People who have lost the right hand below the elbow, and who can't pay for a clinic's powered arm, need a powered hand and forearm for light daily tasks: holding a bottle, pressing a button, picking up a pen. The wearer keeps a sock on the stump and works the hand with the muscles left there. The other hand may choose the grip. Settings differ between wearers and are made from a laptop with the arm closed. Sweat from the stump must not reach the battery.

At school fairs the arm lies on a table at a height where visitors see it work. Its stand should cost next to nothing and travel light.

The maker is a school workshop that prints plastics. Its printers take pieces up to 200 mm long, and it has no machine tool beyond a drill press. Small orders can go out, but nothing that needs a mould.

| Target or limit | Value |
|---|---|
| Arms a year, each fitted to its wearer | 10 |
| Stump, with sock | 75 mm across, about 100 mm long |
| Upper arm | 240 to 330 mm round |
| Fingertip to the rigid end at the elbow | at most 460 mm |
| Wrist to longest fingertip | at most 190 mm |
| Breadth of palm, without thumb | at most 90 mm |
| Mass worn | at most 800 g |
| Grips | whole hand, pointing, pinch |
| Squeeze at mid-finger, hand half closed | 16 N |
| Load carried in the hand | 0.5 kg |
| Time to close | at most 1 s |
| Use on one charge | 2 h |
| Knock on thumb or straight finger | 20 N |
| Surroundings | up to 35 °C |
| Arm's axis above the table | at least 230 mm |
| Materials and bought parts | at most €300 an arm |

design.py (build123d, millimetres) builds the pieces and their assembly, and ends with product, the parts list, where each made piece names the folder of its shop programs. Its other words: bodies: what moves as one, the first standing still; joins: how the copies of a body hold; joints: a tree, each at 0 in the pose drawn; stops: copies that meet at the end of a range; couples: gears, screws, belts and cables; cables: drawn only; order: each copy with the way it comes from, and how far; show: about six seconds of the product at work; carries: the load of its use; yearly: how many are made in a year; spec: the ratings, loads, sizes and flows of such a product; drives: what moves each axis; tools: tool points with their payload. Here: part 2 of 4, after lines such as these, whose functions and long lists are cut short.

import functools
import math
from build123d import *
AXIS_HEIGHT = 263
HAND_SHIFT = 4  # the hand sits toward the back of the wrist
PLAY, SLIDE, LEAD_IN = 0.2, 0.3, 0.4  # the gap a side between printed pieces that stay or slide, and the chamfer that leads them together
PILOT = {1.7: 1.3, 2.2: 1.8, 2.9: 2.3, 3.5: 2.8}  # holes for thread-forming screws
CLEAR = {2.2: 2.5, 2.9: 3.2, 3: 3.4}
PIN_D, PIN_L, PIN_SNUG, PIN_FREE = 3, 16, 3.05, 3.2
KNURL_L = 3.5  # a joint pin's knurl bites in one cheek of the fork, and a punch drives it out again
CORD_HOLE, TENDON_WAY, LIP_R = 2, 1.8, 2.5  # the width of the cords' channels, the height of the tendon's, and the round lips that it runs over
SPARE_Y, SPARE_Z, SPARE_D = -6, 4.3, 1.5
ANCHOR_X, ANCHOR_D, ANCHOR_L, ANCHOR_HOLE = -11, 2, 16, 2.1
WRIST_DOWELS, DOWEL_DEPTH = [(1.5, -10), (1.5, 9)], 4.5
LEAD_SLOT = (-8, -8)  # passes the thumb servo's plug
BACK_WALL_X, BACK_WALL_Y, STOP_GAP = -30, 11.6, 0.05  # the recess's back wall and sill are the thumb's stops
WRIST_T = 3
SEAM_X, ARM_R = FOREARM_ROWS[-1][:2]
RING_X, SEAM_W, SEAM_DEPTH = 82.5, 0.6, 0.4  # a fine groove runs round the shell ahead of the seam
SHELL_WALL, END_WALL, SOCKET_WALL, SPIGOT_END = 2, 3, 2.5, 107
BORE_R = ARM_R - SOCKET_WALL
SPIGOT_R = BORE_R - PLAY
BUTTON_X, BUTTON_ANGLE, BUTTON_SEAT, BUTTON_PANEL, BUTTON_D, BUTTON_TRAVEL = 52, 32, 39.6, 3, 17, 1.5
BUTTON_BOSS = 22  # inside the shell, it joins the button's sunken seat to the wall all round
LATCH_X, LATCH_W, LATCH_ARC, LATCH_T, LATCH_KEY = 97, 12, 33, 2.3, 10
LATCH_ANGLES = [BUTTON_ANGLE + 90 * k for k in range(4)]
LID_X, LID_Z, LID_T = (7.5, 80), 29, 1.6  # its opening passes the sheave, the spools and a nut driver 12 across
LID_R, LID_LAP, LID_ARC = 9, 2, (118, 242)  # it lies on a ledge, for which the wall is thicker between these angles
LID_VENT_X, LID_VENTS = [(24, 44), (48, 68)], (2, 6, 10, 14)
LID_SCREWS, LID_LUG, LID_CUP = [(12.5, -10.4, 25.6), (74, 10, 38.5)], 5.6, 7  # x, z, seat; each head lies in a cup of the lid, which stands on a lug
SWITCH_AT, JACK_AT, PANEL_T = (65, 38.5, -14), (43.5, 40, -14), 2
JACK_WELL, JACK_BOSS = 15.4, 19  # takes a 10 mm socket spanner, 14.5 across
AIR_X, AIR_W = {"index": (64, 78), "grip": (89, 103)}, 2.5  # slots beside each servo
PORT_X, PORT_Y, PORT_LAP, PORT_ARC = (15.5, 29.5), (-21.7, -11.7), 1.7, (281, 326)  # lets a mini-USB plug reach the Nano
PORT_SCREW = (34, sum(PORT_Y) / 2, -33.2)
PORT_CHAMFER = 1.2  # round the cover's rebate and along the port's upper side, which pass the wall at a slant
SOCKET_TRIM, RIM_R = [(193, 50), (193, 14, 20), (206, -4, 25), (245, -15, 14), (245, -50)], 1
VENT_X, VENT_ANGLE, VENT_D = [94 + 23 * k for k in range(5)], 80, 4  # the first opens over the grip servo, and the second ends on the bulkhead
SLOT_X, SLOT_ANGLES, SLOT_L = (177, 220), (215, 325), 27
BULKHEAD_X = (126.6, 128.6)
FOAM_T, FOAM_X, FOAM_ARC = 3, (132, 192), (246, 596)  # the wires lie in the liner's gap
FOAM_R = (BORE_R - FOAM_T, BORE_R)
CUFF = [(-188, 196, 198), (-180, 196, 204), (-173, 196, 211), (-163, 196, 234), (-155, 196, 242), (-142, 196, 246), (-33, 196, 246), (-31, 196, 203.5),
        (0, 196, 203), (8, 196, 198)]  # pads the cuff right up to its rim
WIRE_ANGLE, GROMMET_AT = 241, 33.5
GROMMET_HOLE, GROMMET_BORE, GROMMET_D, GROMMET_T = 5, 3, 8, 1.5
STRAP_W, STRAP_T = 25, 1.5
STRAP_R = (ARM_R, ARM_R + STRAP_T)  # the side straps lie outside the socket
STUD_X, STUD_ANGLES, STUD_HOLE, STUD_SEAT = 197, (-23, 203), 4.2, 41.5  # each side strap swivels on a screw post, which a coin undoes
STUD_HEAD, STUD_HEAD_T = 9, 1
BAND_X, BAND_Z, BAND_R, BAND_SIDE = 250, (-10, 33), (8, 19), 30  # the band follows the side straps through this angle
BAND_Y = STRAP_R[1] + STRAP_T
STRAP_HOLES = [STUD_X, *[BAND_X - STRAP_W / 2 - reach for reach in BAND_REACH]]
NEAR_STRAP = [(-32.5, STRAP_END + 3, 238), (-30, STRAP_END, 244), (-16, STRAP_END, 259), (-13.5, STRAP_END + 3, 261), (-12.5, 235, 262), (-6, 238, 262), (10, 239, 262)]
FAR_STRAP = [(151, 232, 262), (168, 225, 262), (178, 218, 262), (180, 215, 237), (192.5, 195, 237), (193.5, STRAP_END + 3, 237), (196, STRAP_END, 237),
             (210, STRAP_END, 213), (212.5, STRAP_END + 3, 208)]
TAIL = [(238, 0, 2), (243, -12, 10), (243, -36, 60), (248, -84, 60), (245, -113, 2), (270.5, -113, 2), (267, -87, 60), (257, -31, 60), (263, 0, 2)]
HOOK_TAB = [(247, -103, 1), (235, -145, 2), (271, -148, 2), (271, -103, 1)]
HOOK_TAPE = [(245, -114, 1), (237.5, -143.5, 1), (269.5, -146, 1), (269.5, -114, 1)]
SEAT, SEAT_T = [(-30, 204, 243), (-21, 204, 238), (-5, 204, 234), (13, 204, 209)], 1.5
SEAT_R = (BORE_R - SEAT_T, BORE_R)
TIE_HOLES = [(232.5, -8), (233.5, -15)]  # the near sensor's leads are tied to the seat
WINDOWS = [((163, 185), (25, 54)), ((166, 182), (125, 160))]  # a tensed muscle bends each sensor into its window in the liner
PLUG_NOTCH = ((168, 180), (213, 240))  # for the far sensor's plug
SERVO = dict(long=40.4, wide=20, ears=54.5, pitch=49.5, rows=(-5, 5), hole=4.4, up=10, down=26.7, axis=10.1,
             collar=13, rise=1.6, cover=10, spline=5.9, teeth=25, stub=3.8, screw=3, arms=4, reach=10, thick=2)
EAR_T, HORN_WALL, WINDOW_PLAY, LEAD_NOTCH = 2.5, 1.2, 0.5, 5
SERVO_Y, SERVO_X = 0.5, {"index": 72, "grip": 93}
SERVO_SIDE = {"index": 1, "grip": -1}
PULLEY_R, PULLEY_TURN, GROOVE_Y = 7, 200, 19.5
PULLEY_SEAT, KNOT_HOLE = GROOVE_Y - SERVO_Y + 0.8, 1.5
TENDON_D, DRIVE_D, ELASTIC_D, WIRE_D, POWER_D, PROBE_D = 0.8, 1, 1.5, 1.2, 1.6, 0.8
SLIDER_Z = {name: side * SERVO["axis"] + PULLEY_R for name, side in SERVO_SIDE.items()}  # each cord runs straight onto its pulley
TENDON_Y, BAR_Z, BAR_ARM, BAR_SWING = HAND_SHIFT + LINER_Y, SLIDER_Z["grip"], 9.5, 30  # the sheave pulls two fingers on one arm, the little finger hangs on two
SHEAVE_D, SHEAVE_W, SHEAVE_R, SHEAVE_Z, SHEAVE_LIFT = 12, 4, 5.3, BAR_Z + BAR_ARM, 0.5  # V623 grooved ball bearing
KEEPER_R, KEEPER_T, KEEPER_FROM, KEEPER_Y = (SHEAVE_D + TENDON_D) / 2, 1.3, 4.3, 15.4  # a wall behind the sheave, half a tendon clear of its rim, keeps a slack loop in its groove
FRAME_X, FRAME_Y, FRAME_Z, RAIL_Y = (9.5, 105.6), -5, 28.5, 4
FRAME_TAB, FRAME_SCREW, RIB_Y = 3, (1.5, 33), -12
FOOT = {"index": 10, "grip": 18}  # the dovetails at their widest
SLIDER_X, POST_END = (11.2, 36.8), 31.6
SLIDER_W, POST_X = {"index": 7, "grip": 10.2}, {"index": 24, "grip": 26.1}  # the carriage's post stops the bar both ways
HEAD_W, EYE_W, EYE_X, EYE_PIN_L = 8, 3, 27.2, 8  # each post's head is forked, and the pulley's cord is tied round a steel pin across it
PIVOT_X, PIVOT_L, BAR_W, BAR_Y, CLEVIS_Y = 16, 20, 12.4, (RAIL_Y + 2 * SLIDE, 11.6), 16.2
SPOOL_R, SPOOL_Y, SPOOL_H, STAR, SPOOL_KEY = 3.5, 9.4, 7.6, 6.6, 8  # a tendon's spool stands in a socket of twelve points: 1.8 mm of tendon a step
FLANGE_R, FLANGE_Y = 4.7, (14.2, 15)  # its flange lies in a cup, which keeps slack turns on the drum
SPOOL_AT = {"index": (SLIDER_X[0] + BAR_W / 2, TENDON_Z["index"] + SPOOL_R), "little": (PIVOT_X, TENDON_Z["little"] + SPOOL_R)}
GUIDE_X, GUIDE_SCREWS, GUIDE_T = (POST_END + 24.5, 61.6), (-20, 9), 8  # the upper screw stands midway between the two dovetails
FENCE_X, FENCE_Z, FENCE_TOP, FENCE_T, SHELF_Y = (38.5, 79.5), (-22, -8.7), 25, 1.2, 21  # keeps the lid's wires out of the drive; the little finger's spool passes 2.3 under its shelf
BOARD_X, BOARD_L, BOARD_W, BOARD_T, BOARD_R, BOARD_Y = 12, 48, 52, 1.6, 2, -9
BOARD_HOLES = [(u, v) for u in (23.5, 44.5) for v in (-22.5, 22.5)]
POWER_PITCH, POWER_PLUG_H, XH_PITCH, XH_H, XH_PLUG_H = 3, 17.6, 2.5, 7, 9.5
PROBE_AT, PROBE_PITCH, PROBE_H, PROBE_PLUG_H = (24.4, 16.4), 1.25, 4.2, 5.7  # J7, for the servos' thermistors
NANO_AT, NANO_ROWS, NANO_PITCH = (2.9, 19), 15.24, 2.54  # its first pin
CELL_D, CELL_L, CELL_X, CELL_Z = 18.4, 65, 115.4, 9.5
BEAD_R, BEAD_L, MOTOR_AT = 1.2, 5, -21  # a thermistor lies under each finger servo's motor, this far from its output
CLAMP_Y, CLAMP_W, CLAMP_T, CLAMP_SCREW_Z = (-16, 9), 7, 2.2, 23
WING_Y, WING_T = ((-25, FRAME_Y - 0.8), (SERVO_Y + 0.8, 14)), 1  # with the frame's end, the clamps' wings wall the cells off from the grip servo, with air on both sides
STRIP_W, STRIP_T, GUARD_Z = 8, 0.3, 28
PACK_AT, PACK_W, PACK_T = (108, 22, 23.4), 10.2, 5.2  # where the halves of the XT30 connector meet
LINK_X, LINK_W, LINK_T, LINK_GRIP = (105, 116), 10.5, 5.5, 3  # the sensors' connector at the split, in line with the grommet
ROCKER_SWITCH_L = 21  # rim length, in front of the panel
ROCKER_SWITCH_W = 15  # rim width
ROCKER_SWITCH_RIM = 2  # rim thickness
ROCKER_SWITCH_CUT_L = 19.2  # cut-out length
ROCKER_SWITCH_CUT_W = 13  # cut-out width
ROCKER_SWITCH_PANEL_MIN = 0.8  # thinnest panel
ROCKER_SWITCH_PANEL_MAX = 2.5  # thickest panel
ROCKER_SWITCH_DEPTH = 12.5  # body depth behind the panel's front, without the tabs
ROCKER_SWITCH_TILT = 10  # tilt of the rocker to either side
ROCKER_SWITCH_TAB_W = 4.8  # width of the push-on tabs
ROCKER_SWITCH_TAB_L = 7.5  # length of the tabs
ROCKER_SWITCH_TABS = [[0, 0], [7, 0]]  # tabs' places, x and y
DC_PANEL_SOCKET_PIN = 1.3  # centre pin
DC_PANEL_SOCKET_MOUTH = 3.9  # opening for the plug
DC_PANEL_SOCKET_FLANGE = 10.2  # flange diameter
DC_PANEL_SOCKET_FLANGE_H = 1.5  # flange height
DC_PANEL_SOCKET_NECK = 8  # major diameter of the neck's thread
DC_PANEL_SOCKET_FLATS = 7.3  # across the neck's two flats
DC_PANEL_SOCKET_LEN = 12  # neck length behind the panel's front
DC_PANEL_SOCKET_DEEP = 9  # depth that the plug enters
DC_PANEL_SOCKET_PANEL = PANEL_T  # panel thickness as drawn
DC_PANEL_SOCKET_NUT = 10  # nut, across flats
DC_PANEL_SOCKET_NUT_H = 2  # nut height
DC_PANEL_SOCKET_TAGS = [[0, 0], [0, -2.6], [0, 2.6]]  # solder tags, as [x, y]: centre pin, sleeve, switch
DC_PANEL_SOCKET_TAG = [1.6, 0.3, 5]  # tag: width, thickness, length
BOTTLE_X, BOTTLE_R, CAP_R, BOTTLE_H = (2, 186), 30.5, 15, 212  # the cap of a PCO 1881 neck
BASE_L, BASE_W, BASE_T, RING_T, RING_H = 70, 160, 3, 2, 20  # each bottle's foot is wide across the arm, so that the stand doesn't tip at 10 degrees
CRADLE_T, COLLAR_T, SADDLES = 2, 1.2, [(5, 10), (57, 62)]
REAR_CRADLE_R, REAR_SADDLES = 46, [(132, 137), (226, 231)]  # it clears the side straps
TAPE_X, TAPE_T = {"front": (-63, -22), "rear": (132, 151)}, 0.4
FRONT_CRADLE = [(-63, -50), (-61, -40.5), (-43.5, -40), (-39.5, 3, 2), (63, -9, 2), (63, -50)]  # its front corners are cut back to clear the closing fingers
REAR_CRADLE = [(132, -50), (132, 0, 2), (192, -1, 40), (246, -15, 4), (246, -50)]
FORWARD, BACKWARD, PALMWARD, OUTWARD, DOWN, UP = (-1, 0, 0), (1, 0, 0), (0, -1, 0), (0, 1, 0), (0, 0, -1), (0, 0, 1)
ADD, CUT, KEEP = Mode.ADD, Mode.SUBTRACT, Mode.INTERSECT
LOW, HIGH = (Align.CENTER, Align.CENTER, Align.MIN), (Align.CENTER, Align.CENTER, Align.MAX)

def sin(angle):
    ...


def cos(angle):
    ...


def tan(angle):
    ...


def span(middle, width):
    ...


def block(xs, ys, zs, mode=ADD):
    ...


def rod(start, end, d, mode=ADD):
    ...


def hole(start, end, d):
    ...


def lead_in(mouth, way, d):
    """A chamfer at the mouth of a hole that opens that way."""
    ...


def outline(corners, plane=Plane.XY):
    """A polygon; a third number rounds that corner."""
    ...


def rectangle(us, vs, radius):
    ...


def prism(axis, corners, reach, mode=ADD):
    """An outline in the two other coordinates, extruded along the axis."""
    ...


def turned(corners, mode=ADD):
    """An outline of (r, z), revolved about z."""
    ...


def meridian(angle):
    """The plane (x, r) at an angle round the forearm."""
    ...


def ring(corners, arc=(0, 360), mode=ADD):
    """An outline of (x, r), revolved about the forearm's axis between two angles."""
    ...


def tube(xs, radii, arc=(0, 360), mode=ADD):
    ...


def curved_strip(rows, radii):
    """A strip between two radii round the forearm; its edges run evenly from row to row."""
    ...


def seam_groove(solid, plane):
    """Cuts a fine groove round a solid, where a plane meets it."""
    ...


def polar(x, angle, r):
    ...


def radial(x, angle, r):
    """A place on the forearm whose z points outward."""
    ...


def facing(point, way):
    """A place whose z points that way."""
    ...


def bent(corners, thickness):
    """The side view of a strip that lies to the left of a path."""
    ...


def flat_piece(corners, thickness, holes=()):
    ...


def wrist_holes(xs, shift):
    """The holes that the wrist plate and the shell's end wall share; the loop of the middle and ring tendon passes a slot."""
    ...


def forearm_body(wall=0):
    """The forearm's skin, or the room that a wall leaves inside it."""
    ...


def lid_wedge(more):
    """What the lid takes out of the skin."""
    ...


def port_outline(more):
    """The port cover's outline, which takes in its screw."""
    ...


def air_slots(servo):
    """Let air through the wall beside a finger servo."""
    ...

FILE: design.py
def make_forearm_shell():
    inside, tab_x = WRIST_T + END_WALL, FRAME_X[1] - FRAME_TAB
    with BuildPart() as room:
        add(forearm_body(SHELL_WALL))
        block((0, inside), (-50, 50), (-50, 50), CUT)
    with BuildPart() as ledge:  # under the edges of the lid and the port cover
        tube((LID_X[0] - LID_LAP, LID_X[1] + LID_LAP), (15, ARM_R), LID_ARC)
        tube((PORT_X[0] - 2 * PORT_LAP, PORT_SCREW[0] + 6), (20, ARM_R), PORT_ARC)
        add(forearm_body(1), mode=KEEP)
        add(forearm_body(LID_T + 1.8), mode=CUT)
    with BuildPart() as rebate:
        lid_wedge(0)
        prism("z", port_outline(0), (-50, 0))
        add(forearm_body(LID_T + 0.1), mode=CUT)
    port_x, port_y, port_seat = PORT_SCREW
    with BuildPart() as lugs:  # for their screws
        prism("z", rectangle(span(port_x, 8.6), span(port_y, 8.6), 3), (-50, port_seat + 6.5))
        for (x, z, seat), edge in zip(LID_SCREWS, (LID_X[0] - 1, LID_X[1] + 1)):
            top = seat - 1.5
            prism("y", rectangle(sorted((edge, x + math.copysign(LID_LUG / 2, x - edge))), span(z, LID_LUG), LID_LUG / 2 - 0.1), (top - 5, top))
            block(sorted((edge, edge + math.copysign(2.8, x - edge))), (top - 5, 50), span(z, LID_LUG))
        add(forearm_body(LID_T + 0.3), mode=KEEP)
    with BuildPart() as boss:  # behind the button's seat
        rod(polar(BUTTON_X, BUTTON_ANGLE, BUTTON_SEAT - BUTTON_PANEL), polar(BUTTON_X, BUTTON_ANGLE, ARM_R), BUTTON_BOSS)
        add(forearm_body(1), mode=KEEP)
    with BuildPart() as shell:
        add(forearm_body())
        seam_groove(shell.part, Plane.YZ.offset(RING_X))
        add(room.part, mode=CUT)
        add(ledge.part)
        ring([(SEAM_X - 5, ARM_R - 1.5), (SEAM_X, ARM_R - 1.5), (SEAM_X, SPIGOT_R), (SPIGOT_END - 0.6, SPIGOT_R), (SPIGOT_END, SPIGOT_R - 0.6),
              (SPIGOT_END, SPIGOT_R - SHELL_WALL), (SEAM_X - 1.5, SPIGOT_R - SHELL_WALL)])
        prism("y", rectangle((LID_X[0] + LID_LAP, LID_X[1] - LID_LAP), span(0, 2 * (LID_Z - LID_LAP)), LID_R - LID_LAP), (0, 50), CUT)
        add(rebate.part, mode=CUT)
        add(lugs.part)
        for x, z, seat in LID_SCREWS:
            hole((x, seat, z), (x, seat - 8, z), PILOT[2.2])
        block(PORT_X, PORT_Y, (-50, 0), CUT)
        hole((port_x, port_y, -50), (port_x, port_y, port_seat + 1.2), 6.6 + 2 * PLAY)
        hole(PORT_SCREW, (port_x, port_y, port_seat + 8), PILOT[2.2])
        add(boss.part)
        with Locations(radial(BUTTON_X, BUTTON_ANGLE, BUTTON_SEAT)):
            Cylinder(BUTTON_D / 2 + 0.3, BUTTON_PANEL, align=HIGH)
            Cylinder(BUTTON_D / 2 + 0.3, 5, align=LOW, mode=CUT)
            Cylinder(6.1, 20, mode=CUT)  # 12 mm panel button
        for angle in LATCH_ANGLES:  # bosses for M3 heat-set inserts
            low, high = SPIGOT_R - 5.5, SPIGOT_R - 1
            extrude(outline([(LATCH_X - 9.5, high), (LATCH_X - 4.5, low), (LATCH_X + 4.5, low), (LATCH_X + 4.5, high)], meridian(angle)), 4.2, both=True)
            hole(polar(LATCH_X, angle, low), polar(LATCH_X, angle, ARM_R), 4)
        for way in (-1, 1):  # bosses for the servo frame
            near, far = way * (FRAME_Z + 0.5), way * (SPIGOT_R - 1)
            prism("y", [(SEAM_X - 1, far), (SEAM_X + 9, near), (tab_x, near), (tab_x, far)], span(FRAME_SCREW[0], 8))
            hole((tab_x, FRAME_SCREW[0], way * FRAME_SCREW[1]), (tab_x - 7.5, FRAME_SCREW[0], way * FRAME_SCREW[1]), PILOT[2.9])
        block((inside - 1.6, inside), (FRAME_Y - PLAY, SERVO_Y + PLAY), span(0, 40 + 2 * PLAY), CUT)  # groove for the frame's tongue
        block((SPIGOT_END - 4, SPIGOT_END), span(0, 8 + 2 * PLAY), (SPIGOT_R - 2.6, ARM_R), CUT)  # notch for the bulkhead's key
        for servo in AIR_X:
            air_slots(servo)
        hole(polar(VENT_X[0], VENT_ANGLE, SPIGOT_R - SHELL_WALL - 0.5), polar(VENT_X[0], VENT_ANGLE, ARM_R), VENT_D)
        wrist_holes((WRIST_T, inside), HAND_SHIFT)
        for y, z in WRIST_DOWELS:
            hole((WRIST_T, y + HAND_SHIFT, z), (inside, y + HAND_SHIFT, z), PIN_FREE)
            lead_in((WRIST_T, y + HAND_SHIFT, z), FORWARD, PIN_FREE)
        window_side = shell.faces().filter_by(Plane.XZ).sort_by_distance((sum(PORT_X) / 2, PORT_Y[0], port_seat + 6.5))[0]
        chamfer(window_side.edges().sort_by(SortBy.LENGTH)[-2:].sort_by(Axis.Z)[0], PORT_CHAMFER)
        chamfer(shell.edges().sort_by_distance((port_x, PORT_Y[1] + PORT_LAP, -50))[0], PORT_CHAMFER)
    return shell.part


def make_service_lid():
    (switch_x, y, z), (jack_x, jack_y, _) = SWITCH_AT, JACK_AT
    with BuildPart() as well:  # walls round the switch, where it lies below the skin
        prism("y", rectangle(span(switch_x, 25), span(z, 18.4), 3.2), (y - 4.2, 50))
        add(forearm_body(LID_T / 2), mode=KEEP)
    with BuildPart() as cups:  # for the screws' heads; the front one is flat toward the shell's ledge
        for x, at, seat in LID_SCREWS:
            rod((x, seat - 1.5, at), (x, 50, at), LID_CUP)
        block((0, LID_X[0] + LID_LAP + PLAY), (0, 50), (-50, 50), CUT)
        add(forearm_body(LID_T / 2), mode=KEEP)
    with BuildPart() as lid:
        lid_wedge(-PLAY)
        add(forearm_body(), mode=KEEP)
        rod((jack_x, 0, z), (jack_x, jack_y, z), JACK_BOSS)
        add(forearm_body(LID_T), mode=CUT)
        add(cups.part)
        for x, at, seat in LID_SCREWS:
            hole((x, seat - 2, at), (x, 50, at), CLEAR[2.2])
            hole((x, seat, at), (x, 50, at), 4.6)
        add(well.part)
        prism("y", rectangle(span(switch_x, 25), span(z, 18.4), 3.2), (y - 6, y))
        prism("y", rectangle(span(switch_x, ROCKER_SWITCH_L + 0.6), span(z, ROCKER_SWITCH_W + 0.6), 1), (y, 50), CUT)
        block(span(switch_x, 22), (0, y - PANEL_T), span(z, ROCKER_SWITCH_CUT_W), CUT)
        block(span(switch_x, ROCKER_SWITCH_CUT_L + 0.2), (0, y), span(z, ROCKER_SWITCH_CUT_W), CUT)  # cut-out of a 21 x 15 rocker switch
        hole((jack_x, 0, z), (jack_x, jack_y - PANEL_T, z), JACK_WELL)
        with BuildPart(mode=CUT):  # M8 panel socket with two flats
            rod((jack_x, 0, z), (jack_x, 50, z), DC_PANEL_SOCKET_NECK + PLAY)
            block(LID_X, (0, 50), span(z, DC_PANEL_SOCKET_FLATS + PLAY), KEEP)
        for xs in LID_VENT_X:  # let out the heat of the servos and the converter
            for at in LID_VENTS:
                prism("y", rectangle(xs, span(at, 2), 0.9), (0, 50), CUT)
    return lid.part


def make_port_cover():
    x, y, seat = PORT_SCREW
    with BuildPart() as cover:
        prism("z", port_outline(-PLAY), (-50, 0))
        add(forearm_body(LID_T), mode=CUT)
        rod((x, y, -50), (x, y, seat + 1.2), 6.6)
        add(forearm_body(), mode=KEEP)
        hole((x, y, -50), (x, y, 0), CLEAR[2.2])
        hole((x, y, -50), PORT_SCREW, 4.6)
    return cover.part


def make_latch():
    top = ARM_R + LATCH_T
    with BuildPart() as latch:
        tube(span(0, LATCH_W), (ARM_R, top), span(90, LATCH_ARC))
        chamfer(latch.edges().filter_by(Axis.X).sort_by(Axis.Z)[-2:], 1.2)
        with BuildPart() as key:  # passes the socket's wall and sits on the insert
            block(span(0, LATCH_W), span(0, LATCH_KEY), (SPIGOT_R - 1, ARM_R + 1))
            hole((-LATCH_W, 0, 0), (LATCH_W, 0, 0), 2 * SPIGOT_R)
        hole((0, 0, 0), (0, 0, top), CLEAR[3])
        with Locations((0, 0, top)):
            Cone(1.5, 3.4, 1.9, align=HIGH, mode=CUT)  # ISO 10642 M3
    return latch.part


def make_socket():
    seat = BULKHEAD_X[0]
    with BuildPart() as socket:
        ring([(SEAM_X, BORE_R + 0.5), (SEAM_X, ARM_R - 0.5), (SEAM_X + 0.5, ARM_R), (250, ARM_R), (250, BORE_R), (seat + 4.5, BORE_R),
              (seat + 4.5, BORE_R - 2), (seat + 2.2 + SLIDE, BORE_R - 2), (seat + 0.2 + SLIDE, BORE_R), (SEAM_X + 0.5, BORE_R)])
        prism("y", [*SOCKET_TRIM, (260, -50), (260, 50)], (-50, 50), CUT)
        fillet([edge for edge in socket.edges() if edge.bounding_box().min.X > FOAM_X[1] and len({round(math.hypot(*tuple(edge @ t)[1:]), 1) for t in (0, 0.5)}) == 1], RIM_R)
        for angle in STUD_ANGLES:  # the screw's head is glued into the wall, under the foam, so that its post comes off from outside
            hole(polar(STUD_X, angle, 30), polar(STUD_X, angle, ARM_R + 1), STUD_HOLE)
            hole(polar(STUD_X, angle, 30), polar(STUD_X, angle, STUD_SEAT), STUD_HEAD + 2 * PLAY)
        with Locations(*[radial(LATCH_X, angle, ARM_R) for angle in LATCH_ANGLES]):
            Box(LATCH_W + 2 * PLAY, LATCH_KEY + 2 * PLAY, 10, mode=CUT)
        for x in VENT_X:
            hole(polar(x, VENT_ANGLE, BORE_R - 1), polar(x, VENT_ANGLE, ARM_R + 1), VENT_D)
        air_slots("grip")
        with BuildSketch(*[radial(x, angle, ARM_R) for x in SLOT_X for angle in SLOT_ANGLES]):
            SlotOverall(SLOT_L, 3.5)  # for 25 mm webbing
        extrude(amount=-4, mode=CUT)
    return socket.part


def make_bulkhead():  # holds the cells; it is bedded in silicone, and shuts them off from the stump
    front, back = BULKHEAD_X
    inner, top = SPIGOT_R - 1.6, CELL_X - CELL_D / 2
    with BuildPart() as cup:
        ring([(SPIGOT_END, inner), (SPIGOT_END, SPIGOT_R), (front + 0.4, SPIGOT_R), (back, SPIGOT_R - 1.6), (back, 0), (front, 0), (front, inner - 0.6), (front - 0.6, inner)])
        with BuildPart():
            tube((SPIGOT_END - 3.6, SPIGOT_END), (inner, SPIGOT_R), (80, 100))
            block((0, front), span(0, 8), (0, ARM_R), KEEP)
        for y in CLAMP_Y:
            block((CELL_X, front), span(y, CLAMP_W), span(0, 2 * CLAMP_SCREW_Z))
            for way in (-1, 1):
                prism("x", rectangle(span(y, CLAMP_W), span(way * CLAMP_SCREW_Z, 6.4), 1.5), (top, front))
                hole((top, y, way * CLAMP_SCREW_Z), (top + 9, y, way * CLAMP_SCREW_Z), PILOT[2.2])
        block((top + 2, front), span(0, 28), (GUARD_Z - 2, GUARD_Z))
        x, y, z = PACK_AT
        block((x + PLAY, front), (CLAMP_Y[1], y + PACK_W / 2), (z - PACK_T / 2 - 1.6, z - PACK_T / 2))  # shelf for the connector
        seat = GROMMET_AT + LINK_T / 2  # pad for the sensors' connector
        extrude(outline([(SPIGOT_END, seat), (LINK_X[1], seat), (LINK_X[1] + 4, inner + 0.6), (SPIGOT_END, inner + 0.6)], meridian(WIRE_ANGLE)), LINK_W / 2, both=True)
        for way in (-1, 1):
            hole((CELL_X, -CELL_L / 2, way * CELL_Z), (CELL_X, CELL_L / 2, way * CELL_Z), CELL_D + 2 * PLAY)
            block((CELL_X - 3, front), (way * (CELL_L / 2 + STRIP_T + PLAY), way * (inner + 0.4)), span(0, 8))  # end stop
        hole(polar(front, WIRE_ANGLE, GROMMET_AT), polar(back, WIRE_ANGLE, GROMMET_AT), GROMMET_HOLE)
        hole(polar(front - 1, WIRE_ANGLE, GROMMET_AT), polar(back - GROMMET_T, WIRE_ANGLE, GROMMET_AT), GROMMET_D + 2 * PLAY)
    return cup.part


def cell_clamp(y, wing):
    with BuildPart() as clamp:
        add(flat_piece(rectangle(span(0, CLAMP_W), span(0, 2 * CLAMP_SCREW_Z + 7), 2), CLAMP_T, [(0, way * CLAMP_SCREW_Z, CLEAR[2.2]) for way in (-1, 1)]))
        prism("z", rectangle([edge - y for edge in wing], span(0, 4 * CELL_Z), 2), (CLAMP_T - WING_T, CLAMP_T))
    return clamp.part


def make_wide_cell_clamp():
    return cell_clamp(CLAMP_Y[0], WING_Y[0])


def make_cell_clamp():
    return cell_clamp(CLAMP_Y[1], WING_Y[1])


def make_cell_pad():  # the cells squeeze it by a third
    return flat_piece(rectangle((CLAMP_Y[0] + 4.5, CLAMP_Y[1] - 4.5), span(0, 32), 2), FOAM_T)


def make_socket_liner():
    with BuildPart() as foam:
        tube(FOAM_X, FOAM_R, FOAM_ARC)
        for x in VENT_X[2:]:
            hole(polar(x, VENT_ANGLE, 30), polar(x, VENT_ANGLE, ARM_R), VENT_D)
        for xs, arc in (*WINDOWS, PLUG_NOTCH):
            tube(xs, (30, ARM_R), arc, CUT)
    return foam.part


def make_cuff_pad():
    return curved_strip(CUFF, FOAM_R)


def make_end_pad():
    with BuildPart() as foam:
        with BuildSketch():
            Circle(FOAM_R[0])
            with Locations(polar(0, WIRE_ANGLE, GROMMET_AT + 1)[1:]):
                Circle(GROMMET_D / 2 + 1.3, mode=CUT)
        extrude(amount=FOAM_T)
    return foam.part


def make_sensor_seat():  # a stiff tongue behind the near sensor's root and plug, glued into the cuff
    with BuildPart() as seat:
        add(curved_strip(SEAT, SEAT_R))
        for x, angle in TIE_HOLES:
            hole(polar(x, angle, 30), polar(x, angle, ARM_R), SPARE_D)
    return seat.part


def make_seat_pad():
    return curved_strip(SEAT, (FOAM_R[0], SEAT_R[0]))


def band_path():
    """The outside (y, z) of the upper-arm band, from its inner end to where the tail carries it on; it lies coiled small."""
    (low, high), (tight, wide) = BAND_Z, BAND_R
    knee = BAND_Y * tan(BAND_SIDE / 2)
    top = BAND_Y - (high - knee) * tan(BAND_SIDE)
    return [(-top, low), (BAND_Y, low, tight), (BAND_Y, knee, BAND_Y), (top, high, wide), (-top, high, wide), (-BAND_Y, knee, BAND_Y), (-BAND_Y, low)]


def loop_path():
    """The inside of the loop tape, which covers the band from its inner end to the middle of its top."""
    return [(0, BAND_Z[1]), *band_path()[3::-1]]


def make_arm_band():  # with its tail it closes on an arm of 240 to 330 round
    with BuildPart() as band:
        prism("z", bent(band_path(), STRAP_T), span(0, STRAP_W))
    return band.part


def make_loop_tape():
    with BuildPart() as tape:
        prism("z", bent(loop_path(), STRAP_T), span(0, STRAP_W))
    return tape.part


def side_strap(rows, angle):
    with BuildPart() as strap:
        add(curved_strip(rows, STRAP_R))
        for x in STRAP_HOLES:
            hole(polar(x, angle, 30), polar(x, angle, BAND_Y), STUD_HOLE)
    return strap.part


def make_near_strap():
    return side_strap(NEAR_STRAP, STUD_ANGLES[0])


def make_far_strap():
    return side_strap(FAR_STRAP, STUD_ANGLES[1])


def make_strap_tail():
    return flat_piece(TAIL, STRAP_T)


def make_hook_tab():
    return flat_piece(HOOK_TAB, STRAP_T)


def make_hook_tape():
    return flat_piece(HOOK_TAPE, STRAP_T)


# ---------------------------------------------------------------- drive

def dovetail(name, less=0):
    """The section (y, z) of a rail, or of the foot that runs in it; both are greased."""
    foot, land = FOOT[name] / 2 - less, SERVO_Y + 0.8 - 0.4 * less
    side = [(SERVO_Y + less, foot), (land, foot), (land + 2.2, foot - 2.2), (RAIL_Y + SLIDE, foot - 2.2)]
    return [(y, SLIDER_Z[name] + way * z) for way in (1, -1) for y, z in side[::way]]


def servo_screws():
    return [(x + row, SERVO_SIDE[name] * (SERVO["axis"] + far)) for name, x in SERVO_X.items() for far, row in ear_holes(SERVO)]

def make_servo_frame():
    front, rear = FRAME_X
    middle, board_end = sum(GUIDE_X) / 2, BOARD_X + BOARD_L
    window = SERVO["long"] + WINDOW_PLAY
    with BuildPart() as frame:
        prism("y", rectangle(FRAME_X, span(0, 2 * FRAME_Z), 2), (FRAME_Y, SERVO_Y))
        prism("y", [(front, -20), (WRIST_T + END_WALL - 1.5, -20, 1), (WRIST_T + END_WALL - 1.5, 20, 1), (front, 20)], (FRAME_Y, SERVO_Y))
        block((0, front + 1.5), (FRAME_Y, SERVO_Y), span(LEAD_SLOT[1], 11), CUT)
        block((front, GUIDE_X[1]), (SERVO_Y, RAIL_Y), (-24, 24.5))
        for name in FOOT:
            prism("x", dovetail(name), (SLIDER_X[0] - 0.1, GUIDE_X[1]), CUT)
        prism("y", rectangle((PIVOT_X, 50), span(BAR_Z, 9), 3), (FRAME_Y, SERVO_Y), CUT)
        for way in (-1, 1):  # ribs carry the cords' pull past the servos' window
            prism("z", [(board_end - 10, FRAME_Y), (board_end - 7, BOARD_Y), (board_end + 0.5, BOARD_Y), (board_end + 3.5, RIB_Y), (rear, RIB_Y), (rear, FRAME_Y)],
                  sorted((way * (window / 2 - 0.5), way * FRAME_Z)))
        for u, v in BOARD_HOLES:
            rod((BOARD_X + u, FRAME_Y, v), (BOARD_X + u, BOARD_Y, v), 5)
        block(span(sum(SERVO_X.values()) / 2, SERVO_X["grip"] - SERVO_X["index"] + SERVO["wide"] + WINDOW_PLAY), (RIB_Y, SERVO_Y), span(0, window), CUT)
        for x, z in servo_screws():
            hole((x, RIB_Y, z), (x, SERVO_Y, z), PILOT[3.5])
        for name, x in SERVO_X.items():  # notches for the servos' leads
            block(span(x, LEAD_NOTCH), (RIB_Y, SERVO_Y), (0, SERVO_SIDE[name] * (window / 2 + 2)), CUT)
        for way in (-1, 1):
            prism("x", [(FRAME_Y, way * (FRAME_Z - 3)), (FRAME_Y, way * (FRAME_SCREW[1] + 4)), (FRAME_SCREW[0] + 4, way * (FRAME_SCREW[1] + 4), 3),
                        (FRAME_SCREW[0] + 4, way * (FRAME_Z + 0.5), 2), (SERVO_Y, way * (FRAME_Z - 0.5)), (SERVO_Y, way * (FRAME_Z - 3))], (rear - FRAME_TAB, rear))
            hole((rear, FRAME_SCREW[0], way * FRAME_SCREW[1]), (rear - FRAME_TAB, FRAME_SCREW[0], way * FRAME_SCREW[1]), CLEAR[2.9])
        for z in GUIDE_SCREWS:
            hole((middle, RAIL_Y, z), (middle, RAIL_Y - 7, z), PILOT[2.2])
        for u, v in BOARD_HOLES:
            hole((BOARD_X + u, BOARD_Y, v), (BOARD_X + u, BOARD_Y + 9, v), PILOT[2.2])
    return frame.part


def make_cord_guide():  # stops the sliders, keeps their cords on the pulleys, and fences off the lid's wires
    middle, top = sum(GUIDE_X) / 2, RAIL_Y + GUIDE_T
    (front, rear), (far, near) = FENCE_X, FENCE_Z
    with BuildPart() as guide:
        block(GUIDE_X, (RAIL_Y, top), (-24, 24))
        for z in SLIDER_Z.values():
            prism("x", [(RAIL_Y, z - 5), (GROOVE_Y + 3, z - 3.5, 2.5), (GROOVE_Y + 3, z + 3.5, 2.5), (RAIL_Y, z + 5)], (GUIDE_X[0], GUIDE_X[1] - 1.5))
            hole((GUIDE_X[0], GROOVE_Y, z), (GUIDE_X[1], GROOVE_Y, z), CORD_HOLE + 0.5)
        block((GUIDE_X[0], GUIDE_X[0] + 0.5), (RAIL_Y + GUIDE_T / 2, 30), (-30, 30), CUT)  # a slider meets it low down
        prism("z", [(front, SHELF_Y), (GUIDE_X[0] + 0.5, SHELF_Y), (GUIDE_X[0] + 0.5, top - 1), (rear, top - 1), (rear, FENCE_TOP), (front, FENCE_TOP)], (near - FENCE_T, near))
        block((GUIDE_X[0] + 0.5, GUIDE_X[1] - 1.5), (top, GROOVE_Y), (near, BAR_Z - 3))
        block((front, GUIDE_X[0]), (SHELF_Y, SHELF_Y + FENCE_T), FENCE_Z)  # shelf under the charging socket
        block((front, front + FENCE_T), (SHELF_Y, FENCE_TOP), FENCE_Z)
        block((rear - FENCE_T, rear), (top - 1, FENCE_TOP), FENCE_Z)
        for z in GUIDE_SCREWS:
            hole((middle, RAIL_Y, z), (middle, top, z), CLEAR[2.2])
    return guide.part


def star(plane, more=0):
    """The twelve points of a spool's foot, or of its socket."""
    with BuildSketch(plane) as points:
        for angle in (0, 30, 60):
            Rectangle(STAR + 2 * more, STAR + 2 * more, rotation=angle)
    return points.sketch


def spool_socket(finger):
    x, z = SPOOL_AT[finger]
    rod((x, BAR_Y[0], z), (x, FLANGE_Y[1], z), BAR_W - 0.2)
    hole((x, BAR_Y[1], z), (x, FLANGE_Y[1], z), 2 * (FLANGE_R + SLIDE))
    block((x - BAR_W, x + 1), (BAR_Y[1], FLANGE_Y[1]), (z - BAR_W, z + 1), CUT)  # the tendon leaves here
    extrude(star(Plane(facing((x, SPOOL_Y, z), OUTWARD)), PLAY), BAR_Y[1] - SPOOL_Y, mode=CUT)
    hole((x, SPOOL_Y, z), (x, RAIL_Y + SLIDE, z), 4)  # M3 heat-set insert


def slider_body(name):
    """The foot, whose tail passes under the cord guide, and the post that the pulley's cord is tied to."""
    z, half, top = SLIDER_Z[name], SLIDER_W[name] / 2, GROOVE_Y + 3
    prism("x", dovetail(name, SLIDE), SLIDER_X)
    block((POST_END, SLIDER_X[1]), (RAIL_Y - SLIDE, top), span(z, FOOT[name]), CUT)
    for way in (-1, 1):  # leads the foot into its rail
        edge = z + way * FOOT[name] / 2
        prism("y", [(SLIDER_X[0], edge), (SLIDER_X[0] + 2, edge), (SLIDER_X[0], edge - way)], (SERVO_Y, RAIL_Y), CUT)
    side = [(RAIL_Y + SLIDE, half), (CLEVIS_Y, half), (CLEVIS_Y + 0.7, HEAD_W / 2), (top, HEAD_W / 2, 1)]
    prism("x", [(y, z + way * out, *r) for way in (1, -1) for y, out, *r in side[::way]], (POST_X[name], POST_END))


def cord_fork(name):
    z = SLIDER_Z[name]
    block((POST_X["index"], POST_END), (GROOVE_Y - 2.5, 30), span(z, EYE_W), CUT)
    hole((EYE_X, GROOVE_Y, z - HEAD_W), (EYE_X, GROOVE_Y, z + HEAD_W), ANCHOR_HOLE)


def make_index_slider():
    z, (x, boss) = SLIDER_Z["index"], SPOOL_AT["index"]
    with BuildPart() as slider:
        slider_body("index")
        block((SLIDER_X[0], POST_END), (RAIL_Y + SLIDE, FLANGE_Y[1]), span(z, SLIDER_W["index"]))
        rod((x, RAIL_Y + SLIDE, boss), (x, BAR_Y[1], boss), BAR_W - 0.2)
        spool_socket("index")
        cord_fork("index")
    return slider.part


def make_carriage():
    top, (x, z) = GROOVE_Y + 3, (PIVOT_X + BAR_ARM * sin(BAR_SWING), BAR_Z + BAR_ARM * cos(BAR_SWING))
    with BuildPart() as carriage:
        slider_body("grip")
        prism("y", [(POST_X["grip"], BAR_Z - 4), (PIVOT_X - 4, BAR_Z - 4, 3.5), (PIVOT_X - 4, BAR_Z + 4, 3.5), (POST_X["grip"], BAR_Z + 4)], (CLEVIS_Y, top - 1))
        hole((PIVOT_X, SERVO_Y, BAR_Z), (PIVOT_X, top, BAR_Z), PIN_D)
        lead_in((PIVOT_X, top - 1, BAR_Z), OUTWARD, PIN_D)
        cord_fork("grip")
        hole((PIVOT_X, CLEVIS_Y, SHEAVE_Z), (PIVOT_X, top, SHEAVE_Z), 2 * KEEPER_R)  # the sheave drops past here
        hole((x, RAIL_Y + SLIDE, z), (x, CLEVIS_Y, z), 2 * (KEEPER_R + KEEPER_T + STOP_GAP))  # the keeper stops here
    return carriage.part


def make_equaliser_bar():
    seat = TENDON_Y - SHEAVE_W / 2
    with BuildPart() as bar:
        rod((PIVOT_X, BAR_Y[0], SHEAVE_Z), (PIVOT_X, KEEPER_Y, SHEAVE_Z), 2 * (KEEPER_R + KEEPER_T))
        block((PIVOT_X + KEEPER_FROM, POST_END), (RAIL_Y, CLEVIS_Y), span(SHEAVE_Z, 2 * SHEAVE_D), KEEP)
        rod((PIVOT_X, RAIL_Y, BAR_Z), (PIVOT_X, CLEVIS_Y, BAR_Z), 2 * BAR_ARM + BAR_W + LEAD_IN, KEEP)  # it swings clear of the index slider
        prism("y", rectangle(span(PIVOT_X, BAR_W), (SPOOL_AT["little"][1] - BAR_W / 2, SHEAVE_Z + BAR_W / 2), BAR_W / 2 - 0.1), BAR_Y)
        hole((PIVOT_X, seat - SHEAVE_LIFT, SHEAVE_Z), (PIVOT_X, CLEVIS_Y, SHEAVE_Z), 2 * KEEPER_R)
        lead_in((PIVOT_X, KEEPER_Y, SHEAVE_Z), OUTWARD, 2 * KEEPER_R)
        rod((PIVOT_X, BAR_Y[0], SHEAVE_Z), (PIVOT_X, seat, SHEAVE_Z), 7)  # bears on the inner ring only
        rod((PIVOT_X, BAR_Y[0], BAR_Z), (PIVOT_X, CLEVIS_Y - SLIDE, BAR_Z), 5.6)
        hole((PIVOT_X, BAR_Y[0], BAR_Z), (PIVOT_X, CLEVIS_Y, BAR_Z), PIN_D + SLIDE)
        hole((PIVOT_X, BAR_Y[0], SHEAVE_Z), (PIVOT_X, seat, SHEAVE_Z), 4)  # M3 heat-set insert
        spool_socket("little")
    return bar.part


def make_tensioner():
    """A spool that is lifted out of its socket to wind the tendon, which is tied round its drum."""
    foot, (flange, key), drum = BAR_Y[1] - SPOOL_Y, [y - SPOOL_Y for y in FLANGE_Y], SPOOL_R - TENDON_D / 2
    with BuildPart() as spool:
        extrude(star(Plane.XY), foot)
        Cylinder(drum, SPOOL_H, align=LOW)
        rod((0, 0, flange), (0, 0, key), 2 * FLANGE_R)
        with BuildSketch(Plane.XY.offset(key)):
            RegularPolygon(SPOOL_KEY / 2, 6, major_radius=False)
        extrude(amount=SPOOL_H - key)
        block((drum, SPOOL_KEY), span(0, TENDON_D + PLAY), (flange, SPOOL_H), CUT)  # the knot on the tendon's end hooks in here
        hole((0, 0, 0), (0, 0, SPOOL_H), CLEAR[3])
    return spool.part


def knot_hole():
    """From the pulley's outer face, where the cord is knotted, down to its groove."""
    groove, root = GROOVE_Y - SERVO_Y, PULLEY_R - DRIVE_D / 2
    return (0, root - 1.4, groove + 4.4), (0, root + 0.3, groove - 0.2)


def make_pulley():
    """In the servo's frame: it keys on the cross horn and the horn's screw holds it down."""
    seat, groove, root = horn_height(SERVO), GROOVE_Y - SERVO_Y, PULLEY_R - DRIVE_D / 2
    with BuildPart() as pulley:
        turned([(0, seat - 1.8), (11.5, seat - 1.8), (11.5, seat + 1), (root + 0.8, groove - 1.2), (root, groove - 0.5), (root, groove + 0.5),
                (root + 2.4, groove + 2.9), (root + 2.4, groove + 4), (0, groove + 4)])
        extrude(horn_arms(SERVO, Plane.XY.offset(seat), PLAY), -3, mode=CUT)
        hole((0, 0, 0), (0, 0, groove + 4), CLEAR[3])
        hole((0, 0, PULLEY_SEAT), (0, 0, groove + 4), 6.2)
        hole(*knot_hole(), KNOT_HOLE)
    return pulley.part


def make_carrier_board():
    return flat_piece(rectangle((0, BOARD_L), span(0, BOARD_W), BOARD_R), BOARD_T, [(u, v, 2.7) for u, v in BOARD_HOLES])


# ---------------------------------------------------------------- stand

def cradle(side, radius, x, tape):
    """A trough with the side view given, on a collar that fits a bottle's cap."""
    top = BASE_T + BOTTLE_H - AXIS_HEIGHT
    with BuildPart() as trough:
        rod((x, 0, top - 11), (x, 0, -radius + 4), 2 * (CAP_R + PLAY + COLLAR_T))
        with BuildPart():
            tube((side[0][0], side[-1][0]), (radius, radius + CRADLE_T))
            tube(tape, (radius, radius + CRADLE_T + TAPE_T))
            prism("y", side, (-60, 60), KEEP)
        hole((side[0][0], 0, 0), (side[-1][0], 0, 0), 2 * radius)
        hole((x, 0, top - 11), (x, 0, top), 2 * (CAP_R + PLAY))
    return trough.part


def make_front_cradle():
    with BuildPart() as front:
        add(cradle(FRONT_CRADLE, ARM_R - 0.5, BOTTLE_X[0], TAPE_X["front"]))
        with BuildPart():  # saddles under the forearm
            for xs in SADDLES:
                tube(xs, (25, ARM_R + 0.5), span(270, 90))
            add(forearm_body(), mode=CUT)
        for way in (-1, 1):
            block((FRONT_CRADLE[0][0], FRONT_CRADLE[2][0]), (way * 16.5, way * 30), (-50, 0), CUT)
        prism("y", [(10, 4), (38, -25, 20), (64, -25), (64, 4)], (0, 60), CUT)  # clears the main switch and the charging socket
    return front.part


def make_rear_cradle():
    with BuildPart() as rear:
        add(cradle(REAR_CRADLE, REAR_CRADLE_R, BOTTLE_X[1], TAPE_X["rear"]))
        for xs in REAR_SADDLES:  # saddles under the socket
            tube(xs, (ARM_R, REAR_CRADLE_R + 1), span(270, 80))
    return rear.part


def make_bottle_foot():  # the bottle stands in its ring, and is taped to it
    with BuildPart() as foot:
        prism("z", rectangle(span(0, BASE_L), span(0, BASE_W), 10), (0, BASE_T))
        rod((0, 0, 0), (0, 0, RING_H), 2 * (BOTTLE_R + PLAY + RING_T))
        hole((0, 0, BASE_T), (0, 0, RING_H), 2 * (BOTTLE_R + PLAY))
    return foot.part


def make_bottle():
    with BuildPart() as bottle:
        turned([(0, 0), (BOTTLE_R, 0, 2), (BOTTLE_R, 168, 45), (CAP_R, 197, 6), (CAP_R, BOTTLE_H, 1), (0, BOTTLE_H)])
        with Locations(*[(0, 0, 74 + 9 * k) for k in range(9)]):
            Torus(BOTTLE_R + 1.2, 2.8, mode=CUT)
        for z, r, tilt in ((40, BOTTLE_R + 3, 0), (173, BOTTLE_R, -22)):  # slanting flutes
            with Locations(*[Rot(0, 0, 30 * k) * Pos(r, 0, z) * Rot(0, tilt, 0) * Rot(-28, 0, 0) for k in range(12)]):
                Cylinder(4.5, 44, mode=CUT)
    return bottle.part


# ---------------------------------------------------------------- bought parts

def ear_holes(size):
    middle = size["axis"] - size["long"] / 2
    return [(middle + way * size["pitch"] / 2, row) for way in (-1, 1) for row in size["rows"]]


def horn_height(size):
    return size["up"] + size["rise"] + size["stub"] + HORN_WALL


def horn_arms(size, plane, more=0):
    with BuildSketch(plane) as arms:
        Circle(size["spline"] / 2 + HORN_WALL + more)
        with PolarLocations(size["reach"] / 2, size["arms"]):
            SlotOverall(size["reach"] + 2 * more, 4.4 + 2 * more)
    return arms.sketch


def servo_case(size):
    middle = size["axis"] - size["long"] / 2
    with BuildPart() as case:
        prism("z", rectangle(span(middle, size["long"]), span(0, size["wide"]), 1), (-size["down"], size["up"]))
        prism("z", rectangle(span(middle, size["ears"]), span(0, size["wide"]), 1.5), (0, EAR_T))
        top = size["up"] + size["rise"]
        rod((0, 0, 0), (0, 0, top), size["collar"])
        rod((-size["collar"] / 2 - 0.8, 0, 0), (-size["collar"] / 2 - 0.8, 0, top), size["cover"])
        hole((0, 0, top - 2), (0, 0, top), size["spline"] + 0.1)
        for x, y in ear_holes(size):
            hole((x, y, 0), (x, y, EAR_T), size["hole"])
    return case.part


def servo_output(size):
    low = size["up"] + size["rise"]
    top = low + size["stub"]
    with BuildPart() as output:
        rod((0, 0, low - 2), (0, 0, top), size["spline"])
        with Locations((0, 0, top)):
            with PolarLocations(size["spline"] / 2, size["teeth"]):
                Box(0.5, 0.3, size["stub"] - 0.4, align=HIGH, mode=CUT)
        hole((0, 0, top), (0, 0, low - 1), size["screw"])
    return output.part


def servo_horn(size):  # its splined bore is drawn plain
    """The horn from the servo's bag, with its arms cut short."""
    top, low = horn_height(size), size["up"] + size["rise"] + 0.5
    with BuildPart() as horn:
        rod((0, 0, low), (0, 0, top), size["spline"] + 2 * HORN_WALL)
        extrude(horn_arms(size, Plane.XY.offset(top)), -size["thick"])
        hole((0, 0, low), (0, 0, top - HORN_WALL), size["spline"] + 0.05)
        hole((0, 0, low), (0, 0, top), size["screw"] + 0.2)
    return horn.part


def pan_screw(d, length, head, height, point=0):
    """Pan head with a cross recess; thread-forming screws have a point."""
    with BuildPart() as screw:
        tip = [(0.1 * d, -length), (d / 2, point - length)] if point else [(0.38 * d, -length), (d / 2, 0.12 * d - length)]
        turned([(0, -length), *tip, (d / 2, 0), (head / 2, 0), (head / 2, height, 0.5 * height), (0, height)])
        with Locations((0, 0, height), Location((0, 0, height), (0, 0, 90))):
            Box(0.55 * head, 0.13 * head, 0.55 * height, align=HIGH, mode=CUT)
    return screw.part


def tapping_screw(d, length):
    return pan_screw(d, length, 1.9 * d, 0.83 * d, 0.8 * d)


def socket_screw(length, head, key):
    """An M3 screw whose head has the outline given."""
    with BuildPart() as screw:
        turned([(0, -length), (1.15, -length), (1.5, 0.35 - length), *head, (0, head[-1][1])])
        with BuildSketch(Plane.XY.offset(head[-1][1])):
            RegularPolygon(key / 2, 6, major_radius=False)
        extrude(amount=-1.5, mode=CUT)
    return screw.part


def dowel(d, length):
    with BuildPart() as pin:
        Cylinder(d / 2, length, align=LOW)
        chamfer(pin.edges().filter_by(GeomType.CIRCLE), d / 10)
    return pin.part


def knurled_pin(length):  # its knurl is drawn at the hole's size
    with BuildPart() as pin:
        add(dowel(PIN_D, length))
        with Locations((0, 0, length)):
            with PolarLocations(PIN_D / 2, 12):
                Box(0.3, 0.3, KNURL_L, align=HIGH, mode=CUT)
    return pin.part


def sleeve(bore, outside, zs):
    with BuildPart() as part:
        rod((0, 0, zs[0]), (0, 0, zs[1]), outside)
        hole((0, 0, zs[0]), (0, 0, zs[1]), bore)
    return part.part


def panel_nut(bore, flats, height):
    with BuildPart() as nut:
        with BuildSketch():
            RegularPolygon(flats / 2, 6, major_radius=False)
            Circle(bore / 2, mode=CUT)
        extrude(amount=height)
    return nut.part


def stud_head():
    turned([(0, -STUD_HEAD_T), (STUD_HEAD / 2, -STUD_HEAD_T, 0.9), (STUD_HEAD / 2, 0), (0, 0)])
    block(span(0, 6), span(0, 0.8), (-STUD_HEAD_T, -0.5), CUT)


def make_strap_post():
    with BuildPart() as post:
        stud_head()
        add(sleeve(3, 4, (0, STRAP_R[1] - STUD_SEAT)))
    return post.part


def make_strap_screw():
    with BuildPart() as screw:
        stud_head()
        Cylinder(1.5, 2.5, align=LOW)
    return screw.part


def make_sheave():
    """The outer ring of a V623 bearing, with its shields."""
    half, root = SHEAVE_W / 2, SHEAVE_R - 0.55
    side = [(SHEAVE_D / 2, half - 0.75), (SHEAVE_D / 2, half), (4.2, half), (4.2, half - 0.3), (2.55, half - 0.3)]
    with BuildPart() as sheave:
        turned([(root, 0), *side, *[(r, -z) for r, z in side[::-1]]])
    return sheave.part


def make_grommet():
    with BuildPart() as grommet:
        side = [(GROMMET_HOLE / 2, GROMMET_T / 2), (GROMMET_D / 2, GROMMET_T / 2), (GROMMET_D / 2, 1.5 * GROMMET_T, 0.6), (GROMMET_BORE / 2, 1.5 * GROMMET_T, 0.3)]
        turned([*side, *[(r, -z, *radius) for r, z, *radius in side[::-1]]])
    return grommet.part


def make_nano():  # bought without its ICSP header; the pins are clipped under the carrier and aren't drawn
    """Its origin lies under its first pin."""
    middle, low = NANO_ROWS / 2, -14 * NANO_PITCH
    with BuildPart() as nano:
        for u in (0, NANO_ROWS):
            block(span(u, NANO_PITCH), (low - NANO_PITCH / 2, NANO_PITCH / 2), (0, 2.5))
        block(span(middle, 17.8), span(low / 2, 43.2), (2.5, 4.1))
        block(span(middle, 7.7), (-41.9, -32.7), (4.1, 8.1))  # mini-USB socket
        block(span(middle, 6.9), (-41.9, -35), (4.5, 7.7), CUT)
        with Locations(Location((middle, -25, 4.1), (0, 0, 45))):
            Box(7, 7, 1.2, align=LOW)
        block(span(middle, 6), span(-13, 3.5), (4.1, 6.6))  # reset button
    return nano.part


def make_cell():
    with BuildPart() as cell:
        turned([(0, 0), (CELL_D / 2, 0, 0.5), (CELL_D / 2, CELL_L - 1.2, 0.5), (3.3, CELL_L - 1.2), (3.3, CELL_L), (0, CELL_L)])
    return cell.part


def make_bridge_strip():  # joins the cells in series
    return flat_piece(rectangle(span(0, STRIP_W), span(0, 2 * CELL_Z + STRIP_W), 2), STRIP_T)


def make_end_strip():
    return flat_piece(rectangle(span(0, STRIP_W), (-STRIP_W / 2, STRIP_W), 2), STRIP_T)


def make_protection_board():
    with BuildPart() as board:
        block((-7.5, 7.5), (-18, 18), (0, 1.2))
        for y in (-10, -3, 4, 11):
            block((0, 5), span(y, 5), (1.2, 2.8))
    return board.part


def pack_section(less=0):
    """The keyed section (y, z) of an XT30 connector."""
    y, z = PACK_W / 2 - less, PACK_T / 2 - less
    return [(-y, -z), (y - 1.2, -z), (y, 1.2 - z), (y, z - 1.2), (y - 1.2, z), (-y, z)]


def make_pack_socket():
    with BuildPart() as socket:
        prism("x", pack_section(), (0, 3.6))
        prism("x", pack_section(0.85), (-5.8, 0))
        for y in (-2.5, 2.5):
            rod((3.6, y, 0), (6.6, y, 0), 2)
    return socket.part


def make_pack_plug():
    with BuildPart() as plug:
        prism("x", pack_section(), (-10.7, 0))
        prism("x", pack_section(0.8), (-5.8, 0), CUT)
        for y in (-2.5, 2.5):
            rod((-10.7, y, 0), (-13.7, y, 0), 2)
    return plug.part


def make_thermistor():
    with BuildPart() as bead:
        Cylinder(BEAD_R, BEAD_L)
        fillet(bead.edges().filter_by(GeomType.CIRCLE), 0.8)
    return bead.part


def make_button_body():
    with BuildPart() as body:
        turned([(0, -12), (5, -12), (5, -9), (6, -9), (6, 0), (BUTTON_D / 2, 0), (BUTTON_D / 2, 1.5), (6, 4.2, 1), (4.9, 4.2), (4.9, 0), (0, 0)])
        for x in (-2.5, 2.5):
            block(span(x, 0.5), span(0, 2.2), (-15.5, -12))
    return body.part


def make_button_cap():
    with BuildPart() as cap:
        turned([(0, BUTTON_TRAVEL), (4.8, BUTTON_TRAVEL), (4.8, 8, 3.5), (0, 8)])
    return cap.part


def make_rocker_switch_housing():
    with BuildPart() as housing:
        with Locations((0, 0, ROCKER_SWITCH_RIM / 2)):
            Box(ROCKER_SWITCH_L, ROCKER_SWITCH_W, ROCKER_SWITCH_RIM)
        fillet(housing.edges().filter_by(Axis.Z), 1)
        chamfer(housing.faces().sort_by(Axis.Z)[-1].edges(), 0.5)
        with Locations((0, 0, -ROCKER_SWITCH_DEPTH / 2)):
            Box(ROCKER_SWITCH_CUT_L - 0.3, ROCKER_SWITCH_CUT_W - 0.3, ROCKER_SWITCH_DEPTH)
        with BuildSketch(Plane.XZ):  # snap wedges at both ends; their slopes take every panel thickness
            end = ROCKER_SWITCH_CUT_L / 2 - 0.2
            Polygon((end, -ROCKER_SWITCH_PANEL_MIN), (end + 0.75, -ROCKER_SWITCH_PANEL_MAX - 0.4), (end, -ROCKER_SWITCH_DEPTH * 0.65), align=None)
            mirror(about=Plane.YZ)
        extrude(amount=ROCKER_SWITCH_CUT_W * 0.22, both=True)
        with Locations((0, 0, -2.5 - ROCKER_SWITCH_L / 10)):  # well for the rocker
            Box(ROCKER_SWITCH_CUT_L - 2.3, ROCKER_SWITCH_CUT_W - 1.7, ROCKER_SWITCH_L, align=(Align.CENTER, Align.CENTER, Align.MIN), mode=Mode.SUBTRACT)
        with Locations(Location((0, 0, ROCKER_SWITCH_RIM / 2), (90, 0, 0))):
            Cylinder(0.65, ROCKER_SWITCH_CUT_W - 0.8, mode=Mode.SUBTRACT)  # the rocker's pivots snap in here
        with Locations(*[(x, y, -ROCKER_SWITCH_DEPTH - ROCKER_SWITCH_TAB_L / 2) for x, y in ROCKER_SWITCH_TABS]):
            Box(0.8, ROCKER_SWITCH_TAB_W, ROCKER_SWITCH_TAB_L)
        with Locations(*[Location((x, y, -ROCKER_SWITCH_DEPTH - ROCKER_SWITCH_TAB_L * 0.6), (0, 90, 0)) for x, y in ROCKER_SWITCH_TABS]):
            Cylinder(ROCKER_SWITCH_TAB_W / 7, 2, mode=Mode.SUBTRACT)
    return housing.part


def make_rocker_switch_rocker():
    r, slope = ROCKER_SWITCH_CUT_L / 2 - 1.3, math.tan(math.radians(ROCKER_SWITCH_TILT))
    top = ROCKER_SWITCH_RIM / 2 + 0.3  # height of the V's bottom above the pivot
    with BuildPart() as level:
        with BuildSketch(Plane.XZ):
            Circle(r)
            Polygon((0, top), (r, top + r * slope), (r, -2), (-r, -2), (-r, top + r * slope), align=None, mode=Mode.INTERSECT)
        extrude(amount=ROCKER_SWITCH_CUT_W / 2 - 1, both=True)
        with Locations(Location((0, 0, 0), (90, 0, 0))):
            Cylinder(0.6, ROCKER_SWITCH_CUT_W - 0.9)
        with BuildSketch(Plane(Location((0.55 * r, 0, top + 0.55 * r * slope), (0, -ROCKER_SWITCH_TILT, 0)))):
            Rectangle(r * 0.4, 0.6)  # I: on
        extrude(amount=-0.2, mode=Mode.SUBTRACT)
        with BuildSketch(Plane(Location((-0.55 * r, 0, top + 0.55 * r * slope), (0, ROCKER_SWITCH_TILT, 0)))):
            Circle(r * 0.2)  # O: off
            Circle(r * 0.2 - 0.5, mode=Mode.SUBTRACT)
        extrude(amount=-0.2, mode=Mode.SUBTRACT)
    with BuildPart() as rocker:
        with Locations(Location((0, 0, ROCKER_SWITCH_RIM / 2), (0, -ROCKER_SWITCH_TILT, 0))):
            add(level.part)
    return rocker.part


def make_dc_panel_socket_body():
    with BuildPart() as body:
        Cylinder(DC_PANEL_SOCKET_NECK / 2, DC_PANEL_SOCKET_LEN, align=(Align.CENTER, Align.CENTER, Align.MAX))
        Box(DC_PANEL_SOCKET_NECK, DC_PANEL_SOCKET_FLATS, 2 * DC_PANEL_SOCKET_LEN, mode=Mode.INTERSECT)  # two flats keep it from turning
        Cylinder(DC_PANEL_SOCKET_FLANGE / 2, DC_PANEL_SOCKET_FLANGE_H, align=(Align.CENTER, Align.CENTER, Align.MIN))
        chamfer(body.edges().group_by(Axis.Z)[-1], 0.5)
        with Locations((0, 0, DC_PANEL_SOCKET_FLANGE_H)):
            Cylinder(DC_PANEL_SOCKET_MOUTH / 2, DC_PANEL_SOCKET_DEEP, align=(Align.CENTER, Align.CENTER, Align.MAX), mode=Mode.SUBTRACT)
    return body.part


def make_dc_panel_socket_metal():
    wide, thick, long = DC_PANEL_SOCKET_TAG
    with BuildPart() as metal:
        with Locations((0, 0, DC_PANEL_SOCKET_FLANGE_H - DC_PANEL_SOCKET_DEEP)):
            Cylinder(DC_PANEL_SOCKET_PIN / 2, DC_PANEL_SOCKET_DEEP - 1, align=(Align.CENTER, Align.CENTER, Align.MIN))
        fillet(metal.edges().group_by(Axis.Z)[-1], 0.3 * DC_PANEL_SOCKET_PIN)
        for x, y in DC_PANEL_SOCKET_TAGS:
            with Locations((x, y, -DC_PANEL_SOCKET_LEN - long / 2)):
                Box(wide, thick, long)
            with Locations(Location((x, y, -DC_PANEL_SOCKET_LEN - 0.65 * long), (90, 0, 0))):
                Cylinder(0.28 * wide, 2, mode=Mode.SUBTRACT)  # wire eye
    return metal.part


def make_dc_panel_socket_nut():
    with BuildPart() as nut:
        with BuildSketch(Plane.XY.offset(-DC_PANEL_SOCKET_PANEL)):
            RegularPolygon(DC_PANEL_SOCKET_NUT / 2, 6, major_radius=False, rotation=30)
            Circle(DC_PANEL_SOCKET_NECK / 2 + 0.02, mode=Mode.SUBTRACT)
        extrude(amount=-DC_PANEL_SOCKET_NUT_H)
    return nut.part


def board_socket(poles):
    """A keyed upright JST XH socket."""
    length = (poles + 1) * XH_PITCH
    with BuildPart() as socket:
        block(span(0, length), span(0, 5.75), (0, XH_H))
        block(span(0, length - 1.6), span(0, 4.15), (1.5, XH_H), CUT)
        block(span(0, 1.2), (0, 5), (3, XH_H), CUT)
    return socket.part


def board_plug(poles):
    with BuildPart() as plug:
        block(span(0, (poles + 1) * XH_PITCH - 1.7), span(0, 4.05), (1.5, XH_PLUG_H))
        block(span(0, 1.1), (0, 2.85), (3, XH_PLUG_H))
    return plug.part


def make_power_socket():  # Micro-Fit 3.0, two rows, upright
    with BuildPart() as socket:
        block(span(0, 12.65), span(0, 7.4), (0, 9.9))
        block(span(0, 9.9), span(0, 6.3), (3.6, 9.9), CUT)
        prism("x", [(-3.7, 6.5), (-5.1, 6.5), (-3.7, 9.5)], span(0, 1.4))
    return socket.part


def make_power_plug():
    with BuildPart() as plug:
        block(span(0, 9.8), span(0, 6.2), (3.6, 9.9))
        block(span(0, 9.85), span(0, 6.85), (9.9, POWER_PLUG_H))
        prism("x", [(-3.4, 11), (-5.2, 11), (-5.2, 6), (-6.1, 6), (-6.1, 16), (-5.2, 16), (-5.2, 12), (-3.4, 12)], span(0, 3.4))  # latch
    return plug.part


def make_probe_socket():  # PicoBlade, four poles, upright
    with BuildPart() as socket:
        block(span(0, 6.75), span(0, 3.2), (0, PROBE_H))
        block(span(0, 5.6), span(0, 2.2), (1.2, PROBE_H), CUT)
        block(span(0, 1.2), (0, 2), (2, PROBE_H), CUT)
    return socket.part
